We sell heating for homes that already have a chimney, and our range lacks a small room heater.
We need a free-standing solid fuel stove without a boiler, 2,500 a year.

1. It burns logs up to 230 mm long and smokeless briquettes, and bears 5 kg of fuel.
2. It gives the room 5 kW on dry wood at a chimney draught of 12 Pa. The user can turn it down to stay in overnight, and the setting must not drift.
3. It connects to a flue pipe 125 mm in outside diameter, upward or straight back, as the installer chooses. The pipe may load the connection with 200 N, acting up to 150 mm out when it leaves at the back.
4. It stays within 450 mm wide, 480 mm deep and 620 mm high, with handle and flue connection, and leaves 70 mm free beneath.
5. Two people carry it in: 80 kg at most.
6. The door has a window of at least 200 x 150 mm that stays clear through an evening's fire.
7. The door opens at least 120 degrees and latches with 60 N or less at the handle. Service can take up 1.5 mm of seal wear without a new seal.
8. Ash is shaken down with the door shut, with 60 N or less, and is carried out in a container of at least 1.5 litres.
9. Every control can be worked while the stove is hot. Any aid that this needs comes with it.
10. A cracked or burned part can be replaced without cutting or welding.
11. It looks traditional, with relief on the faces that show.

# The design

**A box that must grow and come apart**

The fire heats the walls unevenly, and the brief wants any cracked part replaceable. My first choice is therefore between a one-piece body and separate plates. Suppose one wall of a one-piece iron body runs 200 K cooler than its neighbours and is fully held. The tension in it is 110,000 MPa x 11e-6 x 200 = 240 MPa, and ordinary grey iron breaks at about 200. A welded steel box would bear that better, but a burned wall has to be cut out, and the relief has to be added. I choose six iron plates: base, front frame, back, two sides and hob. Fire cement in the seams seals them.

Four M8 rods, 260 long, pull front and back onto the sides. Two M8 bolts, 440 long, pull the hob to the base. At 5 N m a rod pulls about 5 / (0.2 x 0.008) = 3.1 kN. I estimate 95 MPa at the ends of the back's flanges, still to be tested, so 5 N m is a limit for the fitter as well as a setting.

The walls are about 6 mm thick. The shell has some 0.65 m2 of plate, so each extra millimetre adds 4.7 kg. Walls of 10 mm would take the stove from 66 to about 85 kg, over the limit.

**Stacking the fire in 535 mm**

The legs are 94 high and the base's top is at 115. The ashpan runs at 134, the fire bed lies at 206, the bricks end at 386 and the hob tops out at 535. Bricks 25 thick line the sides and back and leave 272 mm between them. The baffle's front feet narrow that to 254 at the top, still enough for a 230 mm log.

The baffle rests on the bricks and sends the gases forward, round its front edge and back under the hob. The rear outlet is centred at 435 with a radius of 60, so its lower edge is at 375. A flat baffle's top would stand at 392 and cover part of it. I dish the baffle's rear by 22, which brings its top to 370 there.

Both outlets have the same opening and two M6 threads. One spigot and one blanking plate change places to suit the installer.

**Air by the turn**

A sliding shutter is the simple air control. For 1,370 mm2 it could be 80 wide and open 17 mm. If it warps by 0.5 mm, it leaks nearly 100 mm2 round its edge, which is a lot for an overnight fire. I use a wheel on an M12 screw instead. Its turned rim closes on a machined seat 5 mm wide, and thread friction holds the setting. Each turn opens 2 x pi x 41.5 x 1.75 = 456 mm2, and the screw's head stops it after four turns.

At 12 Pa air moves at about 4.5 m/s. Three turns with a flow factor of 0.6 pass 4.4 g/s. At 9 g of air per gram of wood, 15 kJ/g and 75% efficiency, that is 5.5 kW. This assumes that the whole draught falls across the wheel. The passages behind it take a share, so I keep the fourth turn in hand.

A ledge across the door's air port splits the stream. The lower part goes under the grate. The upper part rises between the pane and a lip on the grate support, 8 mm behind the glass, and washes the pane.

**Shaking the grate from outside**

The grate and 5 kg of fuel weigh about 62 N. With friction of 0.6, a sliding grate needs 37 N and leaves a gap as it moves. A round grate that turns on its rim needs 62 x 0.6 x 84 mm = 3.1 N m. Driven 157 mm from its centre, that is 20 N, and the bed stays closed. I take the round one, with a rod through the frame and a 40 mm stroke. Friction in the guide and clinkered fuel add to the force, and I allow for 50 N.

The grate has 88 mm radius on an opening of 80 mm radius, with 2.5 mm of play a side. Pushed fully to one side, it still laps 5.5 mm. With all 50 N of fuel at the middle of one 10 x 10 bar, 154 long, the stress is about 12 MPa. Grate and support are in a heat-resisting chromium grade of iron.

**A door that can be drawn tighter**

The frame's rim sinks 2 mm into a rope 9.5 thick, a squeeze of 21%. The seal is about 1,190 mm long. If the rope pushes 0.3 N/mm, the latch side carries 180 N. The hook's ramp rises 2 in 7.5. With friction of 0.3 and levers of 39.5 and 83 mm, the hand needs about 180 x 0.62 x 39.5 / 83 = 53 N, which leaves little in hand.

Two 1 mm shims lie under each frame hinge leaf and under each end of the catch. Taking them out draws the whole door in by 2 mm as the rope hardens. The grip is an open wire coil, which sheds heat to the room.

**Making it**

At 2,500 a year, sand casting suits the plates, legs, door and fire parts. It gives the relief in the same pour. It asks for even walls, draft, rounded corners and bosses where threads go. The door's valve seat and thread are cut in one set-up, so that the wheel closes squarely. The visible iron is painted, and the castings in the fire stay bare.

The latch lever, hinge leaves and badge are small and shaped on all sides, so they are investment cast. Ferrule, cap and knob are turned from 303 stainless. Ashpan, catch and retainers are laser cut, and the pan is folded. Clips and hinge shims, 10,000 of each a year, are stamped.

I buy the glass-ceramic pane, firebricks, rope, tape, pins and fasteners.

**Putting it together**

1. The legs go on the base. The front frame, with its rods, catch and hinge leaves, stands on it.
2. The sides follow. The grate support slides in along their ribs from behind, and the back closes the box.
3. The grate tilts into its seat, and the rod is fed out through the frame to its knob.
4. Fence bars, back brick, side bricks, baffle and side guards go in from above.
5. The hob is seated and bolted, then the spigot and blanking plate are screwed on.
6. The ashpan goes in, the glazed door is hung, and lever and handle are fitted. The shims are set until the rope grips all round.

**Against the brief**

1. Fuel: log length met, with 254 mm at the narrowest place. Under 5 kg the grate's worst bar sees about 12 MPa, but what its iron bears for long at 700 °C isn't shown, and must be found for the grade before release. Burning briquettes is to be tested.
2. Output: to be tested; 5.5 kW worked out at three turns. The weak spot is that full output takes about three turns, where a user would like one or two. Overnight burning, with the setting left alone, is also to be tested.
3. Flue: both directions met. The 125 mm pipe stands 26 mm deep in the spigot's 139 mm bore, bedded in fire cement. At the back, 200 N at 150 mm puts about 200 N on each M6 screw, whose proof load is over 4 kN even in class 4.6. That the cement joint and the iron round the outlet bear it isn't shown; both must be worked out, and the joint tested.
4. Size: met, at 400 x 405 x 563 mm, or 432 deep with the spigot at the back. The free height is 79 mm, under the heads of the leg screws.
5. Mass: met, at 66 kg.
6. Window: size met, 242 x 180 mm, though fence bars stand behind its lower part. Clean glass is to be tested.
7. Door: 146 degrees and 2 mm of take-up, both met. The latch force is to be tested; a slightly stiffer rope would take it past 60 N, and the handle would have to be longer.
8. Ash: the pan holds 1.9 litres, met. The shaking force is to be tested.
9. Hot controls: to be tested. I expect the riddling knob to get too hot to touch, so a forked tool comes with the stove for the knob and the ashpan. Handle and air wheel temperatures must be measured; if either is too hot to hold, a glove must be supplied too.
10. Replacement: met. Screws, nuts and pins release the parts, though the fire cement must be chipped out and renewed.
11. Looks: met, with cast beads and mouldings.

One wear mark I accept: the ashpan's paint will rub off where it slides.

design.py (build123d, millimetres) builds the pieces and their assembly, and ends with product, the parts list, where each made piece names the folder of its shop programs. Its other words: bodies: what moves as one, the first standing still; joins: how the copies of a body hold; joints: a tree, each at 0 in the pose drawn; after: joints that move first; holds_by: the pair that keeps a setting, or hand, or load; lifts_off: kept on by its weight, or free to be pulled out; stops: copies that meet at the end of a range; loops: pins that close a linkage; order: each copy with the way it comes from, and how far; show: about six seconds of the product at work; comes_out: pulls right out; along: threaded on before the wire is fixed; beside: lies by the product; carries: the load of its use; yearly: how many are made in a year; spec: the ratings, loads, sizes and flows of such a product; turn: leaves its place by turning; aside: pushed off its place meanwhile. Part 1 of 2:

FILE: design.py
"""Cast-iron solid fuel stove: a shell of six plates on four legs, with a glazed door, a spin valve and a riddling grate."""
from math import asin, atan2, degrees, hypot

from build123d import *


# Shell
WALL, DRAFT, ROOT, JOINT, PLAY = 6, 2, 2.5, 1, 3  # ROOT: radius at the foot of a rib; JOINT: room for fire cement; PLAY: round hot, loose castings
LEG_H, BASE_Z, EAVES_Z, HOB_Z = 94, 115, 512, 535
HALF_W, SEAM_Y = 180, 115  # the sides meet front and back at +-SEAM_Y
FRONT_AXIS, FRONT_R = 300, 468  # frame and door are bowed about one upright axis
BACK_AXIS, BACK_R = -603, 747
SIDE_IN, SIDE_OUT = 175.5, 182
TONGUE_T, TONGUE_LAP, RIB_X = 4.5, 3, 162
FLANGE_X, FLANGE_Y, SHELF_Y, BRACE_Z = 169.5, 103, 110, 468  # flanges, shelves and brace inside front and back
BEAD_W, BEAD_H, BEAD_EDGE = 9, 3, 3.8
SIDE_PANEL_Y, SIDE_ARCH_R, SIDE_PANELS_Z = 96, 232, (129, 196, 216, 477)
FRIEZE_X, FRIEZE_Z = 164, (484.5, 506)
TIE_X, TIE_Z, TIE_L, TIE_END, NUT_SEAT_Y = 152, (134, 463), 260, 133, 118  # their nuts are drawn to 5 N m
BOLT_X, BOLT_L, BOLT_TOP, BOLT_SEAT_Z, LOCATOR = 166, 440, 524, 104, 5

# Base and legs; a moulding is a list of (inset, top, slope, edge radius)
BASE_X, BASE_REAR, LIP_AXIS, LIP_R, LIP_CORNER = 197, 119, 370, 605, 50
BASE_MOULDING = [(0, 102, 18, 2), (4.5, 109, 22, 3), (10, BASE_Z, 25, 2.5)]
DISH_R, DISH_W, DISH_ANGLE, DISH_DEPTH = 561, 42, 15.5, 6
BADGE_W, BADGE_H, BADGE_END, BADGE_T, BADGE_Y, BADGE_Z, BADGE_LEAN = 50, 20, 13, 2, -232, 104, 20
BADGE_RIM_W, BADGE_RIM_H = 1.5, 0.5
PEG_X, PEG_D, PEG_L = 15, 5, 4
LEG_X, LEG_Y, LEG_TOP, LEG_FOOT, LEG_SPLAY, LEG_PAD, LEG_SCREW = 179, (-133, 112), 45, 23, 11, 8, 26

# Hob and flue
HOB_X, HOB_FRONT, HOB_FRONT_R, HOB_CORNER, HOB_EAVE = 200, -193, 617, 20, 9
HOB_MOULDING = [(0, 518.5, 6, 3), (4, 521.5, 15, 2), (7, HOB_Z, 28, 4.5)]
HOB_BORDER, HOB_PANEL, RING_R, SEAT_R, SEAT_Z = 28.5, 1, 93, 83, 528
FLUE_Y, FLUE_R, FLUE_SCREW_X, LUG_R, LUG_H = 13, 60, 57, 11, 11
SPIGOT_R, SPIGOT_H, SPIGOT_WALL, SPIGOT_FLANGE = 74.5, 35, 5, 9  # takes a 125 mm flue pipe, bedded in cement
OUTLET_Y, OUTLET_Z, BLANK_T = 145, 435, 7
BOILER_BOSSES, BACK_RIBS_Z = [(-115, 460), (125, 240)], (260, 330)
SHIELD_Z, SHIELD_Y, SHIELD_X = 506, -102, 50

# Door
DOOR_R, DOOR_T, DOOR_X, DOOR_LOW_X, DOOR_Z, DOOR_ARCH_R = 484, 11, 177, 134, (120, 185, 473), 760
BORDER_X, BORDER_Z, BORDER_GAP = 161, (192, 458), (252, 327)
WINDOW_X, WINDOW_Z, WINDOW_ARCH_R, WINDOW_BEAD, GLAZING_Y = 121, (243, 423), 520, 12.5, -162
PANEL_X, PANEL_Z, PANEL_R = 127, (129, 206), 55
PANE_W, PANE_H, PANE_T, PANE_Z, TAPE_T, TAPE_W = 256, 194, 5, 333, 3, 7
CLIP_X, CLIP_OFF, CLIP_W, CLIP_L, CLIP_T, CLIP_EDGE, CLIP_CORNER = 116, 9, 20, 24, 1, 7, 2
SEAL_X, SEAL_LOW_X, SEAL_Z, RIM_W, RIM_H = 143, 123, (129.5, 200, 462), 5, 4
ROPE_W, ROPE_T, CHANNEL = 9, 9.5, 6.5  # a 10 mm rope as it lies in the channel; the rim sinks 2 into it
HINGE_X, HINGE_Y, HINGE_Z, DOOR_SWING = 176, -139, (222, 388), 146
HINGE_L, LEAF_W, LEAF_T, KNUCKLE_R, KNUCKLES_L, HINGE_SCREW = 56, 25, 5, 5.5, 48, (15, 18)
SHIM_T, SHIMS, SHIM_CORNER = 1, 2, 2  # under the catch and the frame's hinge leaves: each one taken out draws the door 1 tighter
REST_Y, REST_Z = -140, (260, 350)
SERIAL_Z, SERIAL_PITCH, SERIAL_T = 285, 36, 1

VALVE_Y, VALVE_Z, VALVE_R, VALVE_T, HUB_H, SPOKE_W, WEB_T = -185, 171, 46.5, 11, 19, 8, 5
PORT_R, MOUTH_R, MOUTH_H, BRIDGE_Y, BOSS_R, BOSS_H = 33, 41.5, 2.5, (-175, -161), 10, 3
SPINDLE_D, SPINDLE_L, SPINDLE_NUT, VALVE_TURNS = 12, 40, 6, 4
RUN_OUT = 5.5  # room for the unthreaded neck of an ISO 4017 screw
LEDGE_X, LEDGE_DROP, LEDGE_GAP, LEDGE_LAP = (52, 75, 112), 7, 1.5, 5  # the door's ledge laps under the support's lip
WASH_X, WASH_Y = 120, -146  # the support's lip stands 8 behind the pane, and sends the air from above the ledge up the glass

# Latch and handle
LATCH_X, PIVOT_Y, PIVOT_Z, STOP_AT, PIN_D, PIN_L = -163, -171, 294, (15, -14), 5, 24
SLOT_W, SLOT_Z, CHEEK_T, CHEEK = 14, (256, 320), 6, [(-146, 239), (-187, 297), (-146, 331)]
BLADE_T, BLADE_H, HOOK_Z, HOOK_FLAT, NOSE_H, NOSE_L, NOSE_RAMP, NOSE_GAP = 8, 6, 1, 3.5, 11, 6.5, 2, 1.5
CATCH_Y, CATCH_T, CATCH_W, CATCH_Z, CATCH_SLOT_Z = -131.5, 5, 22, (264, 330), 272
HANDLE_LEAN, STEM_D, STEM_OUT, STEM_BEND, STEM_L = 22, 12, 24, 11, 34
FERRULE_D, FERRULE_L, FERRULE_SOCKET, COLLAR_D, COLLAR_L, NOSE = 16, 22, 10, 21, 6, 5
WIRE_D, COIL_R, COIL_TURNS, COIL_PITCH, CLOSED_PITCH = 3.5, (9.5, 15.5), 9, 6.3, 3.7
CAP_D, CAP_H, CAP_DOME, HANDLE_ROD, EDGE = 31, 15, 14, 95, 0.6

# Riddling gear
ROD_X, ROD_Z, KNOB_Y, KNOB_D, KNOB_L, KNOB_HEAD, KNOB_FLANGE, NECK_D = -157, 156, -145.5, 26, 18, 4.5, 2.5, 15
ROD_D, ROD_BEND, ROD_IN, ROD_THREAD, STROKE, GUIDE_Y = 8, 12, 9, 16, 40, -85
GRATE_Y, GRATE_R, GRATE_T, GRATE_SLOT, GRATE_PITCH, EYE_W = -22, 88, 10, 12, 22, 10
ARM_DROP, ARM_T, CRANK_X, RING_H, ARM_STOP_X = 21, 8, (-76, -62), 7, -140  # the grate's arm works under the support, out of the fire

# Firebox
SUPPORT_Z, SUPPORT_X, RAIL_H, POST_X, POST_Y = 200, 169, 12, 146, -116
BRICK_X, BRICK_Y, BRICK_T, BRICK_H, BRICK_L, BRICK_REBATE = 161, 108, 25, 180, 98, 8
BAFFLE_X, BAFFLE_FRONT, BAFFLE_REAR, BAFFLE_SPAN, BAFFLE_ARCH, BAFFLE_DISH = 146, -70, 120, 120, 35, 22  # it passes between the tie rods
GUARD_X, GUARD_Y, GUARD_H = 135, 100, 105
FENCE_X, FENCE_H, FENCE_T, FENCE_END = 142, 34, 19, 17
RETAINER_X, RETAINER_Z, RETAINER_T, RETAINER_IN, RETAINER_EDGE = 156, (222, 320), 2, 26, 10
PAN_W, PAN_L, PAN_H, PAN_Y, PAN_Z, SHEET = 230, 240, 37, -11, 134, 1.5
PAN_RELIEF, PAN_WALLS = 4, [(PAN_W, PAN_L, 0), (PAN_L, PAN_W, SHEET + 0.4)]  # across, along, short of the corner by
PAN_PLAY, FLARE, FLARE_L = 1.2, 6, 25  # the guides open wider than the door's opening
SOCKET_W, SOCKET_D, SOCKET_H, SOCKET_FOOT = 36, 12, 14, 14
TOOL_L, TOOL_W, TOOL_T, FORK_W, FORK_H = 210, 18, 8, 30, 22  # the fork passes between the frame's sill and the socket

PITCH, FLATS = {5: 0.8, 6: 1, 8: 1.25, 12: 1.75}, {8: 13, 12: 18}
WASHER_T, THIN_NUT, M5_CLEAR = 1.6, 4, 5.5
CEILING_Z = HOB_Z - HOB_PANEL - WALL
BED_Z = SUPPORT_Z + WALL
BAFFLE_Z = BED_Z + BRICK_H
HINGE_SEAT_Y, CATCH_SEAT_Y = HINGE_Y + KNUCKLE_R + SHIMS * SHIM_T, CATCH_Y + SHIMS * SHIM_T
PANE_Y = GLAZING_Y + TAPE_T + PANE_T
COIL_L = WIRE_D + 2 * CLOSED_PITCH + COIL_TURNS * COIL_PITCH
FERRULE_NOSE_D, CAP_NOSE_D = (2 * r - WIRE_D - 0.5 for r in COIL_R)
FERRULE_BORE = STEM_D + 0.5
LATCH_LIFT = degrees(atan2(-STOP_AT[1], STOP_AT[0]) - asin((BLADE_H + PIN_D / 2) / hypot(*STOP_AT)))
GRATE_SWING = degrees(atan2(STROKE, -ROD_X))
SIDES = (-1, 1)
UP, DOWN, FORE, AFT, RIGHT = (0, 0, 1), (0, 0, -1), (0, -1, 0), (0, 1, 0), (1, 0, 0)
ON, UNDER = (Align.CENTER, Align.CENTER, Align.MIN), (Align.CENTER, Align.CENTER, Align.MAX)

BADGE_PLANE = Plane(Pos(0, BADGE_Y, BADGE_Z) * Rot(X=90 - BADGE_LEAN))
LEGS = [Pos(x * LEG_X, y) * Rot(Z=a) for x, y, a in ((-1, LEG_Y[0], 225), (1, LEG_Y[0], 315), (1, LEG_Y[1], 45), (-1, LEG_Y[1], 135))]
LEG_SEATS = [place * Pos(-hypot(LEG_SCREW, LEG_SCREW), 0) * Rot(Z=-45) for place in LEGS]
LEG_SCREWS = [(seat.position.X, seat.position.Y) for seat in LEG_SEATS]
TIES = [(x * TIE_X, z) for x in SIDES for z in TIE_Z]
BRICKS_Y = [k * (BRICK_L + JOINT) - BRICK_Y + BRICK_L / 2 for k in (0, 1)]
CLIPS = [(x * CLIP_X, PANE_Z + z * (PANE_H / 2 + CLIP_OFF)) for z in SIDES for x in SIDES]
HINGE_SCREWS = [(HINGE_X - HINGE_SCREW[0], z + s * HINGE_SCREW[1]) for z in HINGE_Z for s in SIDES]
RETAINER_SCREWS = [(x * RETAINER_X, z) for x in SIDES for z in RETAINER_Z]
SERIAL_SCREWS = [(HINGE_X - HINGE_SCREW[0], SERIAL_Z + s * SERIAL_PITCH / 2) for s in SIDES]
LATCH_PINS = [(PIVOT_Y, PIVOT_Z), (PIVOT_Y + STOP_AT[0], PIVOT_Z + STOP_AT[1])]
STEM = Rot(X=180 - HANDLE_LEAN) * Pos(0, STEM_OUT, STEM_L)  # the lever's end, from its pivot


def plain(d, depth, along, places, **more):
    return [dict(at=tuple(at), along=tuple(along), d=d, depth=depth, **more) for at in places]


def tapped(size, depth, along, places, **more):
    """A metric coarse thread so deep, drilled a pitch and a half deeper."""
    return plain(round(size - PITCH[size] + 0.01, 1), round(depth + 1.6 * PITCH[size], 1), along, places, tap=size, tap_depth=depth, **more)


def at_y(y, places):
    return [(x, y, z) for x, z in places]


def pair(x, y, z):
    return [(s * x, y, z) for s in SIDES]


HOLES = {
    "leg": plain(9, LEG_PAD + 3, DOWN, [(-hypot(LEG_SCREW, LEG_SCREW), 0, LEG_H)]),
    "base": tapped(8, 12.5, UP, [(x, y, LEG_H) for x, y in LEG_SCREWS]) + plain(9, 20, UP, pair(BOLT_X, 0, BOLT_SEAT_Z))
    + plain(PEG_D, PEG_L + 1, -BADGE_PLANE.z_dir, [BADGE_PLANE.from_local_coords((s * PEG_X, 0)) for s in SIDES]),
    "hob": tapped(8, 19, UP, pair(BOLT_X, 0, EAVES_Z - LOCATOR), countersink=13) + tapped(6, 13, DOWN, pair(FLUE_SCREW_X, FLUE_Y, SEAT_Z))
    + tapped(6, 15.6, UP, pair(SHIELD_X, SHIELD_Y, SHIELD_Z + WALL)),
    "spigot": plain(6.6, SPIGOT_FLANGE + 2, DOWN, pair(FLUE_SCREW_X, 0, SPIGOT_FLANGE), countersink=13.5),
    "blank": plain(6.6, BLANK_T + 2, DOWN, pair(FLUE_SCREW_X, 0, BLANK_T), countersink=13.5),
    "shield": plain(6.6, WALL + 2, UP, pair(SHIELD_X, 0, 0), countersink=13.5),
    "back": plain(9, 10, FORE, at_y(NUT_SEAT_Y, TIES)) + tapped(6, 16, FORE, pair(FLUE_SCREW_X, OUTLET_Y, OUTLET_Z)),
    "frame": tapped(8, 14, FORE, at_y(-SEAM_Y, TIES)) + tapped(5, 7.5, FORE, at_y(POST_Y, RETAINER_SCREWS))
    + tapped(5, 8.5, AFT, at_y(HINGE_SEAT_Y, SERIAL_SCREWS)) + tapped(5, 17.5, AFT, at_y(HINGE_SEAT_Y, HINGE_SCREWS) + [(LATCH_X, CATCH_SEAT_Y, z) for z in CATCH_Z])
    + plain(ROD_D + 0.3, GUIDE_Y - KNOB_Y, AFT, [(ROD_X, KNOB_Y + THIN_NUT + 1.5, ROD_Z)]),
    "door": tapped(5, 8.5, FORE, at_y(PANE_Y, CLIPS)) + tapped(5, 8.3, FORE, at_y(HINGE_Y - KNUCKLE_R, HINGE_SCREWS))
    + plain(SPINDLE_D + 1, RUN_OUT, FORE, [(0, BRIDGE_Y[1], VALVE_Z)])
    + [hole for (y, z), depth in zip(LATCH_PINS, (30, 26.5)) for hole in plain(PIN_D, depth, RIGHT, [(-DOOR_X, y, z)])],
    "spindle": tapped(SPINDLE_D, 18, AFT, [(0, BRIDGE_Y[0], VALVE_Z)]),
    "valve": tapped(SPINDLE_D, 14.7, UP, [(0, 0, -BOSS_H)]),
    "leaf": plain(M5_CLEAR, LEAF_T + 2, AFT, [(-HINGE_SCREW[0], KNUCKLE_R - LEAF_T, s * HINGE_SCREW[1]) for s in SIDES], countersink=11.3)
    + plain(PIN_D + 0.2, KNUCKLES_L * 0.8, DOWN, [(0, 0, KNUCKLES_L / 2)]),
    "lever": plain(PIN_D + 0.2, SLOT_W + 2, RIGHT, [(-SLOT_W / 2, 0, 0)]) + tapped(8, 12, -Plane(STEM).z_dir, [STEM.position]),
    "knob": tapped(8, ROD_IN + 2, UP, [(0, 0, 0)]),
    "ferrule": tapped(8, FERRULE_L + NOSE + 2.5, UP, [(0, 0, 0)]),
    "cap": tapped(8, 15, UP, [(0, 0, -NOSE)]),
}


def drill(holes):
    """Cuts these holes in the part that is being built."""
    for hole in holes:
        with Locations(Plane(hole["at"], z_dir=hole["along"])):
            Cylinder(hole["d"] / 2, hole["depth"], align=ON, mode=Mode.SUBTRACT)
            if "tap" in hole:
                Cylinder(hole["tap"] / 2, hole["tap_depth"], align=ON, mode=Mode.SUBTRACT)
            if "countersink" in hole:
                Cone(hole["countersink"] / 2, 0, hole["countersink"] / 2, align=ON, mode=Mode.SUBTRACT)


def level(z):
    return Plane.XY.offset(z)


def facing(y):
    """The upright plane at y that looks to the front."""
    return Plane.XZ.offset(-y)


def span(x0, x1, y0, y1, corner=0, mode=Mode.ADD):
    """A rectangle from edge to edge, in the sketch that is being drawn."""
    with Locations(((x0 + x1) / 2, (y0 + y1) / 2)):
        return RectangleRounded(abs(x1 - x0), abs(y1 - y0), corner, mode=mode) if corner else Rectangle(abs(x1 - x0), abs(y1 - y0), mode=mode)


def disc(x, y, r, mode=Mode.ADD):
    with Locations((x, y)):
        return Circle(r, mode=mode)


def bow(r, axis=FRONT_AXIS):
    """All that lies within r of the front's or the back's axis."""
    return Solid.make_cylinder(r, HOB_Z, Plane((0, axis, 0)))


def arch(x, low, high, r, shoulder, foot):
    """An arched panel: half width, bottom, crown, the arch's radius, and the radii of the upper and lower corners."""
    with BuildSketch() as shape:
        span(-x, x, low, high + 1)
        disc(0, high - r, r, Mode.INTERSECT)
        fillet(shape.vertices().group_by(Axis.Y)[-1], shoulder)
        fillet(shape.vertices().group_by(Axis.Y)[0], foot)
    return shape.sketch


def stepped(x, low_x, z, r, shoulder, corner):
    """The door's kind of outline: arched above, narrower below; z is bottom, step and crown."""
    with BuildSketch() as shape:
        add(arch(x, z[1], z[2], r, shoulder, corner))
        span(-low_x, low_x, z[0], z[1])
        fillet([v for v in shape.vertices() if abs(abs(v.X) - low_x) < 0.01], corner)
    return shape.sketch


def seal(grow):
    """The line of the door's rope, moved outward by grow."""
    with BuildSketch() as shape:
        add(stepped(SEAL_X, SEAL_LOW_X, SEAL_Z, DOOR_ARCH_R - DOOR_Z[2] + SEAL_Z[2], 14, 7))
        offset(amount=grow)
    return shape.sketch


def band(outline, width):
    """A strip that follows an outline."""
    with BuildSketch() as shape:
        offset(outline, width / 2)
        add(offset(outline, -width / 2, mode=Mode.PRIVATE), mode=Mode.SUBTRACT)
    return shape.sketch


def bead(outline, r):
    """A rounded bead along an outline, with its crest at the radius r."""
    with BuildPart() as ridge:
        extrude(facing(-SEAM_Y) * band(outline, BEAD_W), HALF_W)
        add(bow(r), mode=Mode.INTERSECT)
        fillet(ridge.faces().filter_by(lambda f: f.radius and abs(f.radius - r) < 0.01).edges(), BEAD_EDGE)
    return ridge.part


def moulding(plan, steps, z):
    """A plate whose edge rises from z in rounded steps."""
    with BuildPart() as plate:
        for inset, top, slope, radius in steps:
            extrude(level(z) * plan(inset), top - z, taper=slope)
            fillet(plate.edges().group_by(Axis.Z)[-1], radius)
            z = top
    return plate.part


def inside(gap):
    """The room within the four walls, less a gap."""
    with BuildSketch() as shape:
        Rectangle(2 * (SIDE_IN - gap), HOB_Z)
        disc(0, FRONT_AXIS, FRONT_R - WALL - gap, Mode.INTERSECT)
        disc(0, BACK_AXIS, BACK_R - WALL - gap, Mode.INTERSECT)
    return shape.sketch


def rebates(y):
    """Clears the way for the sides' tongues at the seam y."""
    with Locations(pair(SIDE_IN - TONGUE_T / 2, y, (BASE_Z + EAVES_Z) / 2)):
        Box(TONGUE_T + JOINT, 2 * (TONGUE_LAP + JOINT), HOB_Z, mode=Mode.SUBTRACT)


def roots(part, plane):
    """The inside corners that lie in a plane."""
    return part.edges().filter_by(plane).filter_by(lambda e: plane.contains(e.center()) and e.is_interior)


def rib(x0, x1, top, root, tip):
    """A level rib inside the front or the back, from y = root to y = tip."""
    with BuildPart() as bar:
        with BuildSketch(facing(root)):
            span(x0, x1, top - WALL - 0.5, top)
        extrude(amount=root - tip, taper=1)
    return bar.part


def leg_bar(angle, wall):
    """The leg's outline, seen square to one of its outer faces and drawn right across."""
    low, high = (LEG_PAD + 4, LEG_H - LEG_PAD) if wall else (0, LEG_H)
    with BuildPart() as bar:
        with BuildSketch(Plane.XZ.rotated((0, 0, angle))):
            with BuildLine():
                ThreePointArc((-wall, LEG_H), (0.7 * LEG_SPLAY - wall, LEG_H / 2), (LEG_SPLAY - wall, 0))
                if wall:
                    Polyline((LEG_SPLAY - wall, 0), (-LEG_H, 0), (-LEG_H, LEG_H), (-wall, LEG_H))
                else:
                    Line((LEG_SPLAY, 0), (LEG_SPLAY - LEG_FOOT, 0))
                    RadiusArc((LEG_SPLAY - LEG_FOOT, 0), (-LEG_TOP, LEG_H - LEG_PAD), -150)
                    Polyline((-LEG_TOP, LEG_H - LEG_PAD), (-LEG_TOP, LEG_H), (0, LEG_H))
            make_face()
            span(-LEG_H, LEG_H, low, high, mode=Mode.INTERSECT)
        extrude(amount=LEG_H, both=True)
    return bar.part


def make_leg(holes=HOLES["leg"]):
    """An angle that curves outward along +x, with a pad on top and a three-cornered sole."""
    with BuildPart() as leg:
        add(leg_bar(45, 0))
        add(mirror(leg_bar(45, 0), Plane.XZ, mode=Mode.PRIVATE), mode=Mode.INTERSECT)
        fillet(leg.edges().sort_by(Axis.X).filter_by(lambda e: abs(e.center().Y) < 0.01 and e.length > LEG_H)[-1], 4)
        with BuildPart(mode=Mode.SUBTRACT) as hollow:
            add(leg_bar(45, WALL))
            add(mirror(leg_bar(45, WALL), Plane.XZ, mode=Mode.PRIVATE), mode=Mode.INTERSECT)
            fillet(hollow.edges(), ROOT)
        with BuildSketch():
            span(-LEG_H, -5, -LEG_H, LEG_H)
        extrude(amount=LEG_PAD + 4, mode=Mode.SUBTRACT)
        split(bisect_by=Plane.YZ.offset(-LEG_TOP - LEG_PAD))
        drill(holes)
    return leg.part


def base_plan(inset, rear=HALF_W):
    with BuildSketch() as shape:
        span(inset - BASE_X, BASE_X - inset, -LIP_R, rear)
        disc(0, LIP_AXIS, LIP_R - inset, Mode.INTERSECT)
        fillet(shape.vertices().group_by(Axis.Y)[0], LIP_CORNER - inset)
    return shape.sketch


def badge_outline():
    with BuildSketch() as shape:
        with BuildLine():
            for s in SIDES:
                ThreePointArc((-BADGE_W / 2, s * BADGE_END / 2), (0, s * BADGE_H / 2), (BADGE_W / 2, s * BADGE_END / 2))
                Line((s * BADGE_W / 2, -BADGE_END / 2), (s * BADGE_W / 2, BADGE_END / 2))
        make_face()
        fillet(shape.vertices(), 2)
    return shape.sketch


def dish(z, width):
    """The long hollow in the ash lip."""
    with BuildPart() as hollow:
        with BuildSketch(level(z - DISH_DEPTH)):
            SlotArc(Edge.make_circle(DISH_R, Plane((0, LIP_AXIS, 0)), 270 - DISH_ANGLE, 270 + DISH_ANGLE), width / 3)
        with BuildSketch(level(z)):
            SlotArc(Edge.make_circle(DISH_R, Plane((0, LIP_AXIS, 0)), 270 - DISH_ANGLE, 270 + DISH_ANGLE), width)
        loft(ruled=True)
        fillet(hollow.edges().group_by(Axis.Z)[0], 15)
    return hollow.part

def pan_runner():
    """A runner for the ashpan, with a ramp and a flared guide to lead it in; its ends locate front and back."""
    x, front, rear = PAN_W / 2 + PAN_PLAY, JOINT - SEAM_Y, FLANGE_Y - JOINT
    line = [(x + FLARE, front), (x, front + FLARE_L), (x, rear)]
    with BuildPart() as runner:
        with BuildSketch(level(BASE_Z)):
            Polygon(*[(u + 2, y) for u, y in line], (x - WALL - 1, rear), (x - WALL - 1, front), align=None)
        extrude(amount=PAN_Z - BASE_Z, taper=1)
        split(bisect_by=Plane(Pos(0, front + FLARE_L + 5, PAN_Z) * Rot(X=18)), keep=Keep.BOTTOM)
        with BuildSketch(level(BASE_Z)) as guide:
            Polygon(*[(u + WALL - 0.5, y) for u, y in line], *line[::-1], align=None)
            fillet(guide.vertices().group_by(Axis.Y)[1], 20)
        extrude(amount=PAN_Z + WALL - BASE_Z, taper=1)
    return runner.part


def make_base(holes=HOLES["base"]):
    under = BASE_Z - WALL
    with BuildPart() as base:
        add(moulding(base_plan, BASE_MOULDING, LEG_H))
        with BuildSketch(BADGE_PLANE):
            add(badge_outline())
            span(-BADGE_W / 2, BADGE_W / 2, -BADGE_H, 0)
        extrude(amount=12, dir=AFT)
        split(bisect_by=level(LEG_H))
        split(bisect_by=Plane(Pos(0, BASE_REAR, BASE_Z) * Rot(X=90 + DRAFT)))
        with BuildPart(mode=Mode.SUBTRACT) as hollow:
            extrude(level(LEG_H) * base_plan(WALL), under - LEG_H, taper=32)
            split(bisect_by=Plane(Pos(0, BASE_REAR - WALL, under) * Rot(X=90 + DRAFT)))
            fillet(hollow.edges().group_by(Axis.Z)[-1], 3)
        add(dish(under, DISH_W + 2))
        add(dish(BASE_Z, DISH_W), mode=Mode.SUBTRACT)
        with BuildSketch(level(under)):  # seats of the legs
            with Locations(LEG_SCREWS):
                Circle(10)
                Rectangle(LEG_TOP - 5, WALL)
                Rectangle(WALL, LEG_TOP - 5)
        extrude(amount=LEG_H - under, taper=DRAFT)
        with BuildSketch(level(under)):  # keys along two edges of each leg's pad, which keep it from turning
            key = LEG_SCREW - LEG_TOP - 0.2
            with Locations(LEG_SEATS):
                span(key - WALL, key, -WALL / 2, LEG_SCREW - 4, 2)
                span(-WALL / 2, LEG_SCREW - 4, key - WALL, key, 2)
        extrude(amount=LEG_H - LOCATOR - under, taper=DRAFT)
        with Locations(pair(BOLT_X, 0, BOLT_SEAT_Z)):
            Cone(10, 11, under - BOLT_SEAT_Z, align=ON)
        with BuildSketch(level(BASE_Z)):  # ribs that locate the sides
            for s in SIDES:
                for y in SIDES:
                    span(s * (SIDE_IN - JOINT - WALL), s * (SIDE_IN - JOINT), y * 15, y * 100, 2)
        extrude(amount=LOCATOR, taper=DRAFT)
        add([runner := pan_runner(), runner.mirror(Plane.YZ)])
        fillet(roots(base, level(BASE_Z)).filter_by(lambda e: e.length > FLARE_L).filter_by_position(Axis.X, -TIE_X, TIE_X), ROOT)
        drill(holes)
    return base.part


def make_badge():
    with BuildPart() as badge:
        extrude(badge_outline(), BADGE_T + BADGE_RIM_H)
        fillet(badge.edges().group_by(Axis.Z)[-1], BADGE_RIM_H)
        with BuildSketch(level(BADGE_T)):
            add(badge_outline())
            offset(amount=-BADGE_RIM_W)
        extrude(amount=BADGE_RIM_H, mode=Mode.SUBTRACT)
        with Locations(pair(PEG_X, 0, 0)):
            Cylinder(PEG_D / 2 - 0.15, PEG_L, align=UNDER)
    return badge.part


def make_side():
    """The right side; turned half round it is the left."""
    a, b, c, d = SIDE_PANELS_Z
    with BuildPart() as side:
        with BuildSketch(Plane.YZ.offset(SIDE_IN)):
            span(-SEAM_Y, SEAM_Y, BASE_Z, EAVES_Z)
        extrude(amount=SIDE_OUT - SIDE_IN)
        face = side.faces().sort_by(Axis.X)[-1]
        chamfer(face.edges().filter_by(Axis.Z), 5, SIDE_OUT - HALF_W, reference=face)
        with BuildPart() as beads:
            with BuildSketch(mode=Mode.PRIVATE) as panels:
                add(arch(SIDE_PANEL_Y, c, d, SIDE_ARCH_R, 26, 6))
                span(-SIDE_PANEL_Y, SIDE_PANEL_Y, a, b, 6)
            extrude([Plane.YZ.offset(SIDE_IN + 1) * band(panel, BEAD_W).face() for panel in panels.faces()], SIDE_OUT + BEAD_H - SIDE_IN - 1)
            fillet(beads.edges().group_by(Axis.X)[-1], BEAD_EDGE)
        with BuildSketch(Plane.YZ.offset(SIDE_IN)):  # tongues behind front and back
            for s in SIDES:
                span(s * (SEAM_Y - WALL), s * (SEAM_Y + TONGUE_LAP), BASE_Z, EAVES_Z)
        extrude(amount=-TONGUE_T)
        with BuildSketch(facing(-WALL), facing(SEAM_Y - WALL)):  # ribs for the grate support and the bricks, parted for the tie bolt
            for z in (SUPPORT_Z, BAFFLE_Z - WALL):
                Polygon((SIDE_IN, z + 0.13), (RIB_X, z - 0.15), (RIB_X, z - WALL + 1), (SIDE_IN, z - WALL), align=None)
        extrude(amount=SEAM_Y - 2 * WALL, dir=FORE)
        fillet(roots(side, Plane.YZ.offset(SIDE_IN)).filter_by_position(Axis.Y, 1 - SEAM_Y, SEAM_Y - 1), ROOT)
    return side.part


def wall_plan(axis, r, seam):
    """The outside of the front or the back, from its seam outward."""
    with BuildSketch() as shape:
        Polygon((-HALF_W - 0.3, seam), (HALF_W + 0.3, seam), (HALF_W - 1, 1.6 * seam), (1 - HALF_W, 1.6 * seam), align=None)
        disc(0, axis, r, Mode.INTERSECT)
        fillet([v for v in shape.vertices() if abs(v.Y) > SEAM_Y + 1], 2)
    return shape.sketch


def make_frame(holes=HOLES["frame"]):
    low, high = HINGE_Z[0] - HINGE_L / 2 - 4, HINGE_Z[1] + HINGE_L / 2 + 4
    with BuildSketch() as frieze:
        span(-FRIEZE_X, FRIEZE_X, DOOR_Z[1], FRIEZE_Z[1])
        disc(0, FRIEZE_Z[0] - 730, 730, Mode.SUBTRACT)
        fillet(frieze.vertices(), 7)
    with BuildPart() as frame:
        extrude(level(BASE_Z) * wall_plan(FRONT_AXIS, FRONT_R, -SEAM_Y), EAVES_Z - BASE_Z, dir=UP)
        add(bead(frieze.sketch, FRONT_R + BEAD_H))
        with BuildPart():  # the rim that sinks into the rope
            extrude(facing(CATCH_Y) * seal(RIM_W / 2), 50, taper=1)
            add(bow(FRONT_R + RIM_H), mode=Mode.INTERSECT)
        with Locations(facing(KNOB_Y) * Pos(ROD_X, ROD_Z)):
            Cone(KNOB_D / 2, KNOB_D / 2 - 0.5, 12, align=UNDER)
        with BuildPart(mode=Mode.SUBTRACT):  # leaves a foot, which stiffens the sill
            with Locations((0, 0, BASE_Z + WALL)):
                Box(2 * SIDE_IN + JOINT, HOB_Z, HOB_Z, align=ON)
            add(bow(FRONT_R - WALL), mode=Mode.INTERSECT)
        with BuildPart():  # posts and bosses
            with BuildSketch(facing(KNOB_Y)):
                span(POST_X - 1, HALF_W - 1, low - WALL, high + WALL, 3)
                span(1 - POST_X, 1 - HALF_W, low - WALL, CATCH_Z[1] + 16, 3)
                for s in SIDES:
                    span(s * TIE_X - 4, s * TIE_X + 4, BASE_Z + 1, TIE_Z[0])
            extrude(amount=KNOB_Y - POST_Y, taper=DRAFT)
            with Locations(facing(-SEAM_Y)), Locations(TIES):
                Cone(8.5, 9.5, 32, align=ON)
            with Locations(facing(GUIDE_Y) * Pos(ROD_X, ROD_Z)):
                Cone(8, 9.5, GUIDE_Y - KNOB_Y, align=ON)
            add(rib(1 - HALF_W, HALF_W - 1, BRACE_Z + WALL / 2, FRONT_AXIS - FRONT_R, -SEAM_Y - JOINT))  # takes the upper rods' pull across the opening and out to the seams
            add([rib(s * (WASH_X + 2 * PLAY), s * FLANGE_X, SUPPORT_Z, KNOB_Y, -SHELF_Y) for s in SIDES])  # close the gaps round the grate support
            add(bow(FRONT_R - WALL / 2), mode=Mode.INTERSECT)
        with Locations(facing(KNOB_Y) * Pos(ROD_X, ROD_Z)):  # takes the knob's lock nut
            Cone(9, 9.3, THIN_NUT + 1.5, align=UNDER, mode=Mode.SUBTRACT)
        rebates(-SEAM_Y)
        extrude(facing(CATCH_Y) * seal(-RIM_W / 2), 50, taper=1, mode=Mode.SUBTRACT)
        with BuildPart():  # lips that keep the fence bars off the pane
            with BuildSketch(facing(POST_Y - FENCE_T - 3 * JOINT)):
                for s in SIDES:
                    span(s * (FENCE_X - 10), s * POST_X, BED_Z + 4, BED_Z + 3 * FENCE_H, 3)
            extrude(amount=12, taper=DRAFT)
            add(bow(FRONT_R - 1), mode=Mode.INTERSECT)
        with BuildSketch(facing(HINGE_SEAT_Y)):  # seat of the hinges
            span(HINGE_X - LEAF_W - 1, BASE_X, low, high, 3)
        with BuildSketch(facing(CATCH_SEAT_Y)):
            span(LATCH_X + CATCH_W / 2 + 2, -BASE_X, CATCH_Z[0] - 9, CATCH_Z[1] + 9, 3)
        extrude(amount=18, taper=-DRAFT, mode=Mode.SUBTRACT)
        with BuildPart(mode=Mode.SUBTRACT) as pocket:  # for the latch's nose; its rounded floor leaves a wall toward the side's rebate
            with BuildSketch(facing(CATCH_SEAT_Y)):
                span(LATCH_X - SLOT_W / 2, LATCH_X + SLOT_W / 2, CATCH_SLOT_Z - 1, PIVOT_Z + 16, 4)
            extrude(amount=-NOSE_L - NOSE_GAP, taper=DRAFT)
            fillet(pocket.edges().group_by(Axis.Y)[-1], 3)
        drill(holes)
    return frame.part


def outlet():
    """A flue opening with its two screw lugs."""
    with BuildSketch() as shape:
        Circle(FLUE_R)
        with Locations([(s * FLUE_SCREW_X, 0) for s in SIDES]):
            Circle(LUG_R, mode=Mode.SUBTRACT)
        fillet([v for v in shape.vertices() if abs(v.Y) > 1], 3)
    return shape.sketch


def make_back(holes=HOLES["back"]):
    """All of it."""
    with BuildPart() as back:
        extrude(level(BASE_Z) * wall_plan(BACK_AXIS, BACK_R, SEAM_Y), EAVES_Z - BASE_Z, dir=UP)
        with Locations(facing(OUTLET_Y) * Pos(0, OUTLET_Z)):
            Cone(SPIGOT_R - 0.5, SPIGOT_R, 14, align=ON)
        with Locations(facing(OUTLET_Y - 2)), Locations(BOILER_BOSSES):
            Cone(22, 23, 14, align=ON)
        with BuildPart(mode=Mode.SUBTRACT):
            with Locations((0, 0, BASE_Z + WALL)):
                Box(2 * SIDE_IN + JOINT, HOB_Z, HOB_Z, align=ON)
            add(bow(BACK_R - WALL, BACK_AXIS), mode=Mode.INTERSECT)
        with Locations(facing(OUTLET_Y - 2 - WALL)), Locations(BOILER_BOSSES):
            Cone(16, 17, 14, align=ON, mode=Mode.SUBTRACT)
        with BuildPart():  # flanges at foot and head, the shelf under the grate support, floors of the nuts' pockets, ribs behind the brick, lugs of the outlet
            with BuildSketch(level(BASE_Z), level(EAVES_Z - WALL)):
                span(-FLANGE_X, FLANGE_X, FLANGE_Y, OUTLET_Y, 3)
            extrude(amount=WALL)
            add(rib(-FLANGE_X, FLANGE_X, SUPPORT_Z, OUTLET_Y - 5, SHELF_Y))
            with BuildSketch(facing(OUTLET_Y - 5)):
                with Locations(TIES):
                    RectangleRounded(36, 36, 9)
            extrude(amount=OUTLET_Y - 5 - NUT_SEAT_Y + WALL, taper=DRAFT)
            with BuildSketch(facing(OUTLET_Y)):
                with Locations([(0, z) for z in BACK_RIBS_Z]):
                    SlotOverall(100, 7)
            extrude(amount=OUTLET_Y - BRICK_Y - JOINT, taper=1.5)
            with Locations(facing(OUTLET_Y) * Pos(0, OUTLET_Z)), Locations(pair(FLUE_SCREW_X, 0, 0)):
                Cone(LUG_R - 1, LUG_R - 2, 14, align=ON)
            add(bow(BACK_R - WALL / 2, BACK_AXIS), mode=Mode.INTERSECT)
        with BuildSketch(facing(NUT_SEAT_Y + 16)):
            with Locations(TIES):
                RectangleRounded(25, 25, 6)
        extrude(amount=16, taper=3, mode=Mode.SUBTRACT)
        extrude(facing(OUTLET_Y) * Pos(0, OUTLET_Z) * outlet(), 16, mode=Mode.SUBTRACT)
        rebates(SEAM_Y)
        drill(holes)
    return back.part


def hob_plan(inset):
    with BuildSketch() as shape:
        Rectangle(2 * (HOB_X - inset), HOB_Z)
        disc(0, HOB_FRONT + HOB_FRONT_R, HOB_FRONT_R - inset, Mode.INTERSECT)
        disc(0, BACK_AXIS, BACK_R + HOB_EAVE - inset, Mode.INTERSECT)
        if inset < HOB_CORNER:
            fillet(shape.vertices(), HOB_CORNER - inset)
    return shape.sketch


def make_hob(holes=HOLES["hob"]):
    with BuildPart() as hob:
        add(moulding(hob_plan, HOB_MOULDING, EAVES_Z))
        with BuildSketch(level(HOB_Z)):
            add(hob_plan(HOB_BORDER))
            disc(0, FLUE_Y, RING_R, Mode.SUBTRACT)
        extrude(amount=-HOB_PANEL, mode=Mode.SUBTRACT)
        with BuildPart(mode=Mode.SUBTRACT) as hollow:
            with BuildSketch(level(EAVES_Z)) as room:
                add(inside(0))
                fillet(room.vertices(), 8)
            extrude(amount=CEILING_Z - EAVES_Z, taper=5)
            fillet(hollow.edges().group_by(Axis.Z)[-1], 3)
        with Locations((0, FLUE_Y, CEILING_Z)):
            Cone(SEAT_R, SEAT_R + WALL, WALL, align=UNDER)
            with Locations(pair(FLUE_SCREW_X, 0, 0)):
                Cone(LUG_R - 2, LUG_R - 1, LUG_H, align=UNDER)
        with BuildPart(mode=Mode.SUBTRACT) as seat:
            with Locations((0, FLUE_Y, SEAT_Z)):
                Cone(SEAT_R - 3, SEAT_R, HOB_Z - SEAT_Z, align=ON)
            fillet(seat.edges().sort_by(Axis.Z)[0], 4)
        extrude(level(SEAT_Z) * Pos(0, FLUE_Y) * outlet(), -WALL, mode=Mode.SUBTRACT)
        with BuildSketch(level(CEILING_Z + 1)):  # ribs that locate the sides, with the tie bolts' bosses
            for s in SIDES:
                span(s * (SIDE_IN - WALL), s * (SIDE_IN - 0.3), -100, 100, 2)
                span(s * (BOLT_X - 10), s * (SIDE_IN - 1), -10, 10, 4)
        extrude(amount=EAVES_Z - LOCATOR - CEILING_Z - 1, taper=DRAFT)
        with Locations(pair(SHIELD_X, SHIELD_Y, SHIELD_Z + WALL)):
            Cone(7.5, 8.5, CEILING_Z - SHIELD_Z - WALL, align=ON)
        fillet(roots(hob, level(CEILING_Z)).filter_by_position(Axis.X, -SEAT_R - WALL - 1, SEAT_R + WALL + 1), ROOT)
        drill(holes)
    return hob.part


def make_spigot(holes=HOLES["spigot"]):
    with BuildPart() as spigot:
        with BuildSketch(Plane.XZ) as wall:
            bore = SPIGOT_R - SPIGOT_WALL
            Polygon((0, 0), (SPIGOT_R, 0), (SPIGOT_R - 0.7, SPIGOT_H), (bore + 0.5, SPIGOT_H), (bore - 0.4, SPIGOT_FLANGE), (0, SPIGOT_FLANGE), align=None)
            fillet(wall.vertices().group_by(Axis.Y)[1].sort_by(Axis.X)[-1], 2)
            fillet(wall.vertices().group_by(Axis.Y)[-1], 1)
        revolve()
        extrude(level(SPIGOT_FLANGE + 1) * outlet(), -SPIGOT_FLANGE - 2, taper=DRAFT, mode=Mode.SUBTRACT)
        drill(holes)
    return spigot.part


def make_blanking_plate(holes=HOLES["blank"]):
    """."""
    with BuildPart() as plate:
        Cone(SPIGOT_R - 0.5, SPIGOT_R - 1, BLANK_T, align=ON)
        fillet(plate.edges().sort_by(Axis.Z)[-1], 2)
        drill(holes)
    return plate.part


def make_hob_shield(holes=HOLES["shield"]):
    """Takes the flame under the hob."""
    with BuildPart() as shield:
        with BuildSketch() as shape:
            span(-SHIELD_X - 25, SHIELD_X + 25, -22, 40)
            disc(0, FLUE_Y - SHIELD_Y, RING_R, Mode.SUBTRACT)
            fillet(shape.vertices(), 5)
        extrude(amount=WALL, taper=DRAFT)
        drill(holes)
    return shield.part


def rope_band(depth, thickness):
    """The rope's channel so deep in the door's back, or the rope on its floor."""
    with BuildPart() as rope:
        extrude(facing(CATCH_Y) * band(seal(0), ROPE_W), 60)
        add(bow(DOOR_R - DOOR_T + depth), mode=Mode.INTERSECT)
        add(bow(DOOR_R - DOOR_T + depth - thickness), mode=Mode.SUBTRACT)
    return rope.part


def window(grow=0):
    return arch(WINDOW_X + grow, WINDOW_Z[0] - grow, WINDOW_Z[1] + grow, WINDOW_ARCH_R + grow, 21 + grow, 7 if grow else 11)


def door_outline():
    return stepped(DOOR_X, DOOR_LOW_X, DOOR_Z, DOOR_ARCH_R, 33, 7)

def make_door(holes=HOLES["door"] + HOLES["spindle"]):
    with BuildSketch() as panels:
        span(-PANEL_X, PANEL_X, *PANEL_Z)
        disc(0, VALVE_Z, PANEL_R, Mode.SUBTRACT)
        fillet(panels.vertices(), 5)
    with BuildPart() as border:
        add(bead(arch(BORDER_X, *BORDER_Z, DOOR_ARCH_R - DOOR_Z[2] + BORDER_Z[1], 16, 6), DOOR_R + BEAD_H - 0.3))
        with BuildSketch(facing(-SEAM_Y)):
            span(-PANEL_X, PANEL_X, *PANEL_Z)
            span(-HALF_W, -PANEL_X, *BORDER_GAP)
        extrude(amount=HALF_W, mode=Mode.SUBTRACT)
    with BuildPart() as cheeks:
        with BuildSketch(Plane.YZ.offset(LATCH_X)) as cheek:
            Polygon(*CHEEK, align=None)
            fillet(cheek.vertices().sort_by(Axis.X)[0], 12)
        extrude(amount=2 * SLOT_W, both=True)
        with BuildSketch(facing(CHEEK[0][0])), Locations((LATCH_X, PIVOT_Z)):
            Rectangle(SLOT_W + 2 * CHEEK_T, HALF_W)
        extrude(amount=50, taper=1.2, mode=Mode.INTERSECT)
        fillet([e for e in cheeks.edges() if abs(e.center().X - LATCH_X) > 1 and e.center().Y < CHEEK[0][0] - 1], 1.5)
    with BuildPart() as door:
        extrude(facing(CATCH_Y) * door_outline(), 60)
        add(bow(DOOR_R), mode=Mode.INTERSECT)
        fillet(door.faces().filter_by(GeomType.CYLINDER).sort_by(SortBy.AREA)[-1].edges(), 5)
        add([bead(shape, DOOR_R + BEAD_H) for shape in (*panels.faces(), window(WINDOW_BEAD))])
        add(border.solids())
        add(cheeks.part)
        with Locations(facing(VALVE_Y) * Pos(0, VALVE_Z)):
            Cone(VALVE_R + 3, VALVE_R + 0.5, WALL, align=UNDER)
        add(bow(DOOR_R - DOOR_T), mode=Mode.SUBTRACT)
        with Locations(facing(VALVE_Y) * Pos(0, VALVE_Z)):  # air port
            Cylinder(PORT_R, 16, align=UNDER, mode=Mode.SUBTRACT)
            Cone(PORT_R, MOUTH_R, MOUTH_H, align=UNDER, mode=Mode.SUBTRACT)
        with BuildPart():  # the ledge parts the air: under it to the grate, over it to the pane; the spindle's boss hangs from it
            wing = SUPPORT_Z - LEDGE_GAP - WALL / 2
            with BuildSketch(facing(WASH_Y + LEDGE_LAP)):
                with BuildLine():
                    FilletPolyline(sorted((s * x, z) for s in SIDES for x, z in zip(LEDGE_X, (wing - LEDGE_DROP, wing, wing))), radius=10)
                    offset(amount=WALL / 2)
                make_face()
            extrude(amount=40, taper=-1)
            with BuildSketch(facing(BRIDGE_Y[1])):
                disc(0, VALVE_Z, SPINDLE_D - 0.5)
                span(-BOSS_R, BOSS_R, VALVE_Z, wing - LEDGE_DROP)
            extrude(amount=BRIDGE_Y[1] - BRIDGE_Y[0], taper=-DRAFT)
            add(bow(FRONT_AXIS - BRIDGE_Y[0] + 0.5), mode=Mode.INTERSECT)
        with BuildPart():  # flat lands for pane, clips and hinges
            with BuildSketch(facing(PANE_Y)):
                with Locations((0, PANE_Z)):
                    RectangleRounded(PANE_W + 18, PANE_H + 18, 8)
                with Locations(CLIPS):
                    Circle(7)
            with BuildSketch(facing(HINGE_Y - KNUCKLE_R)):
                for z in HINGE_Z:
                    span(HINGE_X - LEAF_W - 1, HINGE_X - 5, z - HINGE_L / 2, z + HINGE_L / 2, 2)
            extrude(amount=22, taper=-DRAFT)
            add(bow(DOOR_R - DOOR_T + 1), mode=Mode.INTERSECT)
        with BuildSketch(facing(HINGE_Y - KNUCKLE_R)):
            span(SEAL_X + ROPE_W / 2, HALF_W, BASE_Z, EAVES_Z)
        extrude(amount=-10, mode=Mode.SUBTRACT)
        with Locations(facing(REST_Y)), Locations([(HINGE_X - 11, z) for z in REST_Z]):  # with the left edge, these lugs seat it for machining
            Cone(4.5, 5, WALL, align=ON)
        split(bisect_by=facing(REST_Y))
        with BuildSketch(facing(GLAZING_Y)):
            with Locations((0, PANE_Z)):
                RectangleRounded(PANE_W + 2 * TAPE_T, PANE_H + 2 * TAPE_T, TAPE_T)
        extrude(amount=-12, mode=Mode.SUBTRACT)
        extrude(facing(GLAZING_Y) * window(), 30, taper=-15, mode=Mode.SUBTRACT)
        add(rope_band(CHANNEL, CHANNEL + 2), mode=Mode.SUBTRACT)
        with BuildSketch(facing(CATCH_Y)):
            span(LATCH_X - SLOT_W / 2, LATCH_X + SLOT_W / 2, *SLOT_Z, 2)
        extrude(amount=60, mode=Mode.SUBTRACT)
        drill(holes)
    return door.part


def make_valve(holes=HOLES["valve"]):
    with BuildSketch() as openings:
        Circle(VALVE_R - 10)
        Circle(12, mode=Mode.SUBTRACT)
        with PolarLocations(0, 3, 90):
            Rectangle(VALVE_R, SPOKE_W, align=(Align.MIN, Align.CENTER), mode=Mode.SUBTRACT)
        fillet(openings.vertices(), 4)
    with BuildPart() as valve:
        with BuildSketch(Plane.YZ):
            with BuildLine():
                Polyline((0, HUB_H), (0, 0), (VALVE_R, 0), (VALVE_R - 0.2, WEB_T))
                FilletPolyline((VALVE_R - 0.2, WEB_T), (VALVE_R - 2, WEB_T), (VALVE_R - 4, VALVE_T), (VALVE_R - 6, VALVE_T), radius=1.5)
                FilletPolyline((VALVE_R - 6, VALVE_T), (SPOKE_W - 1, HUB_H), (0, HUB_H), radius=10)  # the spokes rise to the hub's crown
            make_face()
        revolve()
        Cylinder(BOSS_R, BOSS_H, align=UNDER)
        with BuildPart(mode=Mode.SUBTRACT) as pockets:
            extrude(level(WEB_T) * openings.sketch, HUB_H, dir=UP, taper=-8)
            fillet(pockets.edges().group_by(Axis.Z)[0], 2)
        front = max(valve.faces(), key=lambda face: len(face.inner_wires()))
        fillet([edge for wire in front.inner_wires() for edge in wire.edges()], 1.5)
        drill(holes)
    return valve.part


def make_leaf(holes=HOLES["leaf"]):
    """Half a butt hinge; turned over it is the other half, and the two bear on each other at z = 0."""
    step = KNUCKLES_L / 4
    with BuildPart() as leaf:
        with BuildSketch(level(-HINGE_L / 2)):
            span(-LEAF_W, -KNUCKLE_R - 0.5, KNUCKLE_R - LEAF_T, KNUCKLE_R)
        extrude(amount=HINGE_L)
        for z in (step + 0.5, 0.5 - step):
            with BuildSketch(level(z)):
                Circle(KNUCKLE_R)
                span(-KNUCKLE_R, 0, 0, KNUCKLE_R)
                span(-KNUCKLE_R - 0.5, 0, KNUCKLE_R - LEAF_T, KNUCKLE_R)
            extrude(amount=step - 0.5)
        drill(holes)
    return leaf.part


def make_hinge_shim():
    """."""
    with BuildPart() as shim:
        with BuildSketch():
            span(-LEAF_W, 0, -HINGE_L / 2, HINGE_L / 2, SHIM_CORNER)
            with Locations([(-HINGE_SCREW[0], s * HINGE_SCREW[1]) for s in SIDES]):
                Circle(M5_CLEAR / 2, mode=Mode.SUBTRACT)
        extrude(amount=SHIM_T)
    return shim.part


def make_lever(holes=HOLES["lever"]):
    """About its pivot: the round stem in front; behind, the blade whose hook pulls in line with the pivot, and the heel that meets the stop pin."""
    reach, heel = CATCH_Y - PIVOT_Y, STOP_AT[0] - PIN_D / 2
    with BuildPart() as lever:
        with BuildSketch(Plane.YZ) as blade:
            Polygon((0, BLADE_H), (0, -BLADE_H), (heel - 4, STOP_AT[1] - 3), (heel, STOP_AT[1] - 3), (heel, -BLADE_H), (reach + NOSE_L, -BLADE_H),
                    (reach + NOSE_L - 1, HOOK_Z + NOSE_H), (reach + NOSE_RAMP, HOOK_Z + NOSE_H), (reach, HOOK_Z + HOOK_FLAT), (reach, HOOK_Z - 2), align=None)
            fillet(blade.vertices().sort_by(Axis.X)[-2:] + blade.vertices().group_by(Axis.Y)[0], 1.5)
        extrude(amount=BLADE_T / 2, both=True)
        with BuildSketch(Plane.YZ):
            with Locations(Rot(Z=-HANDLE_LEAN)):
                span(-STEM_OUT + STEM_BEND, 7, -7, 7, 3)
        extrude(amount=STEM_D / 2, both=True)
        with BuildLine(Plane.YZ.rotated((-HANDLE_LEAN, 0, 0))) as path:
            FilletPolyline((STEM_BEND + 2 - STEM_OUT, 0), (-STEM_OUT, 0), (-STEM_OUT, -STEM_L), radius=STEM_BEND)
        with BuildSketch(Plane(STEM)):
            Circle(STEM_D / 2)
        sweep(path=path.line)
        drill(holes)
    return lever.part


def make_catch():
    """Its y is the height above the floor."""
    with BuildPart() as catch:
        with BuildSketch():
            span(-CATCH_W / 2, CATCH_W / 2, CATCH_Z[0] - 8, CATCH_Z[1] + 8, 3)
            span(-BLADE_T / 2 - 2, BLADE_T / 2 + 2, CATCH_SLOT_Z, PIVOT_Z + HOOK_Z, 1.5, Mode.SUBTRACT)
            with Locations([(0, z) for z in CATCH_Z]):
                Circle(M5_CLEAR / 2, mode=Mode.SUBTRACT)
        extrude(amount=CATCH_T)
    return catch.part


def make_ferrule():
    """Screwed down on the lever's end, it locks the stud there."""
    with BuildPart() as ferrule:
        Cylinder(FERRULE_D / 2, FERRULE_L, align=ON)
        with Locations((0, 0, FERRULE_L)):
            Cylinder(COLLAR_D / 2, COLLAR_L, align=UNDER)
            Cylinder(FERRULE_NOSE_D / 2, NOSE, align=ON)
        rims = ferrule.edges().filter_by(GeomType.CIRCLE).group_by(Axis.Z)
        chamfer([rim.sort_by(SortBy.RADIUS)[-1] for rim in rims], EDGE)
        Cylinder(FERRULE_BORE / 2, FERRULE_SOCKET, align=ON, mode=Mode.SUBTRACT)
        drill(HOLES["ferrule"])
    return ferrule.part


def coil_at(turn):
    """Radius and height of the wire: a closed turn, the open cone, a closed turn."""
    opened = min(max(turn - 1, 0), COIL_TURNS)
    return COIL_R[0] + (COIL_R[1] - COIL_R[0]) * opened / COIL_TURNS, WIRE_D / 2 + opened * COIL_PITCH + (turn - opened) * CLOSED_PITCH


def make_coil():
    turns = [k / 18 for k in range(18 * (COIL_TURNS + 2) + 1)]
    with BuildPart() as coil:
        with BuildLine():
            path = Spline([Vector(r, 0, z).rotate(Axis.Z, 360 * turn) for turn in turns for r, z in [coil_at(turn)]])
        with BuildSketch(Plane(path @ 0, z_dir=path % 0)):
            Circle(WIRE_D / 2)
        sweep(path=path, is_frenet=True)
    return coil.part


def make_cap():
    with BuildPart() as cap:
        Cylinder(CAP_D / 2, CAP_H, align=ON)
        fillet(cap.edges().sort_by(Axis.Z)[-1], CAP_DOME)
        Cylinder(CAP_NOSE_D / 2, NOSE, align=UNDER)
        chamfer(cap.edges().sort_by(Axis.Z)[0], EDGE)
        drill(HOLES["cap"])
    return cap.part


def make_knob():
    """The tool's fork pulls on the head and pushes on the flange."""
    with BuildPart() as knob:
        Cylinder(KNOB_D / 2, KNOB_FLANGE, align=ON)
        Cylinder(NECK_D / 2, KNOB_L, align=ON)
        with Locations((0, 0, KNOB_L)):
            Cylinder(KNOB_D / 2, KNOB_HEAD, align=UNDER)
        rims = knob.edges().filter_by(GeomType.CIRCLE).sort_by(Axis.Z)
        chamfer([rims[0], rims[-1]], EDGE)
        drill(HOLES["knob"])
    return knob.part


ROD_RUN, ROD_RISE = GRATE_Y - KNOB_Y + ROD_IN, BED_Z - ARM_DROP - 0.5 - ROD_Z


def make_rod():
    """Threaded M8 for the knob; its inner end turns up into the grate's eye."""
    with BuildPart() as rod:
        with BuildLine(Plane.YZ):
            FilletPolyline((0, 0), (ROD_RUN, 0), (ROD_RUN, ROD_RISE), radius=ROD_BEND)
        with BuildSketch(Plane.XZ):
            Circle(ROD_D / 2)
        sweep()
    return rod.part


def make_grate():
    """Turns in the support's seat, driven by the eye on its cranked arm."""
    eye = (ROD_X, -hypot(ROD_X, STROKE))
    with BuildSketch() as slots:
        with GridLocations(GRATE_PITCH, 0, 7, 1):
            Rectangle(GRATE_SLOT, 2 * GRATE_R)
        Circle(GRATE_R - 10, mode=Mode.INTERSECT)
        Rectangle(2 * GRATE_R, 10, mode=Mode.SUBTRACT)
        span(-GRATE_R, CRANK_X[1] + 4, -EYE_W - 2, EYE_W + 2, mode=Mode.SUBTRACT)
        fillet(slots.vertices(), 2.5)
    with BuildPart() as grate:
        with BuildSketch():
            Circle(GRATE_R)
        extrude(amount=GRATE_T, taper=DRAFT)
        extrude(slots.sketch, GRATE_T, dir=UP, taper=-DRAFT, mode=Mode.SUBTRACT)
        with BuildSketch(level(-ARM_DROP)):
            span(CRANK_X[1] + 1, eye[1] - EYE_W, -EYE_W, EYE_W, WALL)
        extrude(amount=-ARM_T, taper=DRAFT)
        with BuildSketch(level(-ARM_DROP)):
            span(eye[0] + EYE_W / 2 + 2, eye[1] - EYE_W / 2, -EYE_W / 2, EYE_W / 2, EYE_W / 2 - 0.5)
        extrude(amount=-ARM_T, taper=-DRAFT, mode=Mode.SUBTRACT)
        with BuildSketch():
            span(*CRANK_X, 1 - EYE_W, EYE_W - 1, WALL)
        extrude(amount=-ARM_DROP, taper=1)
    return grate.part
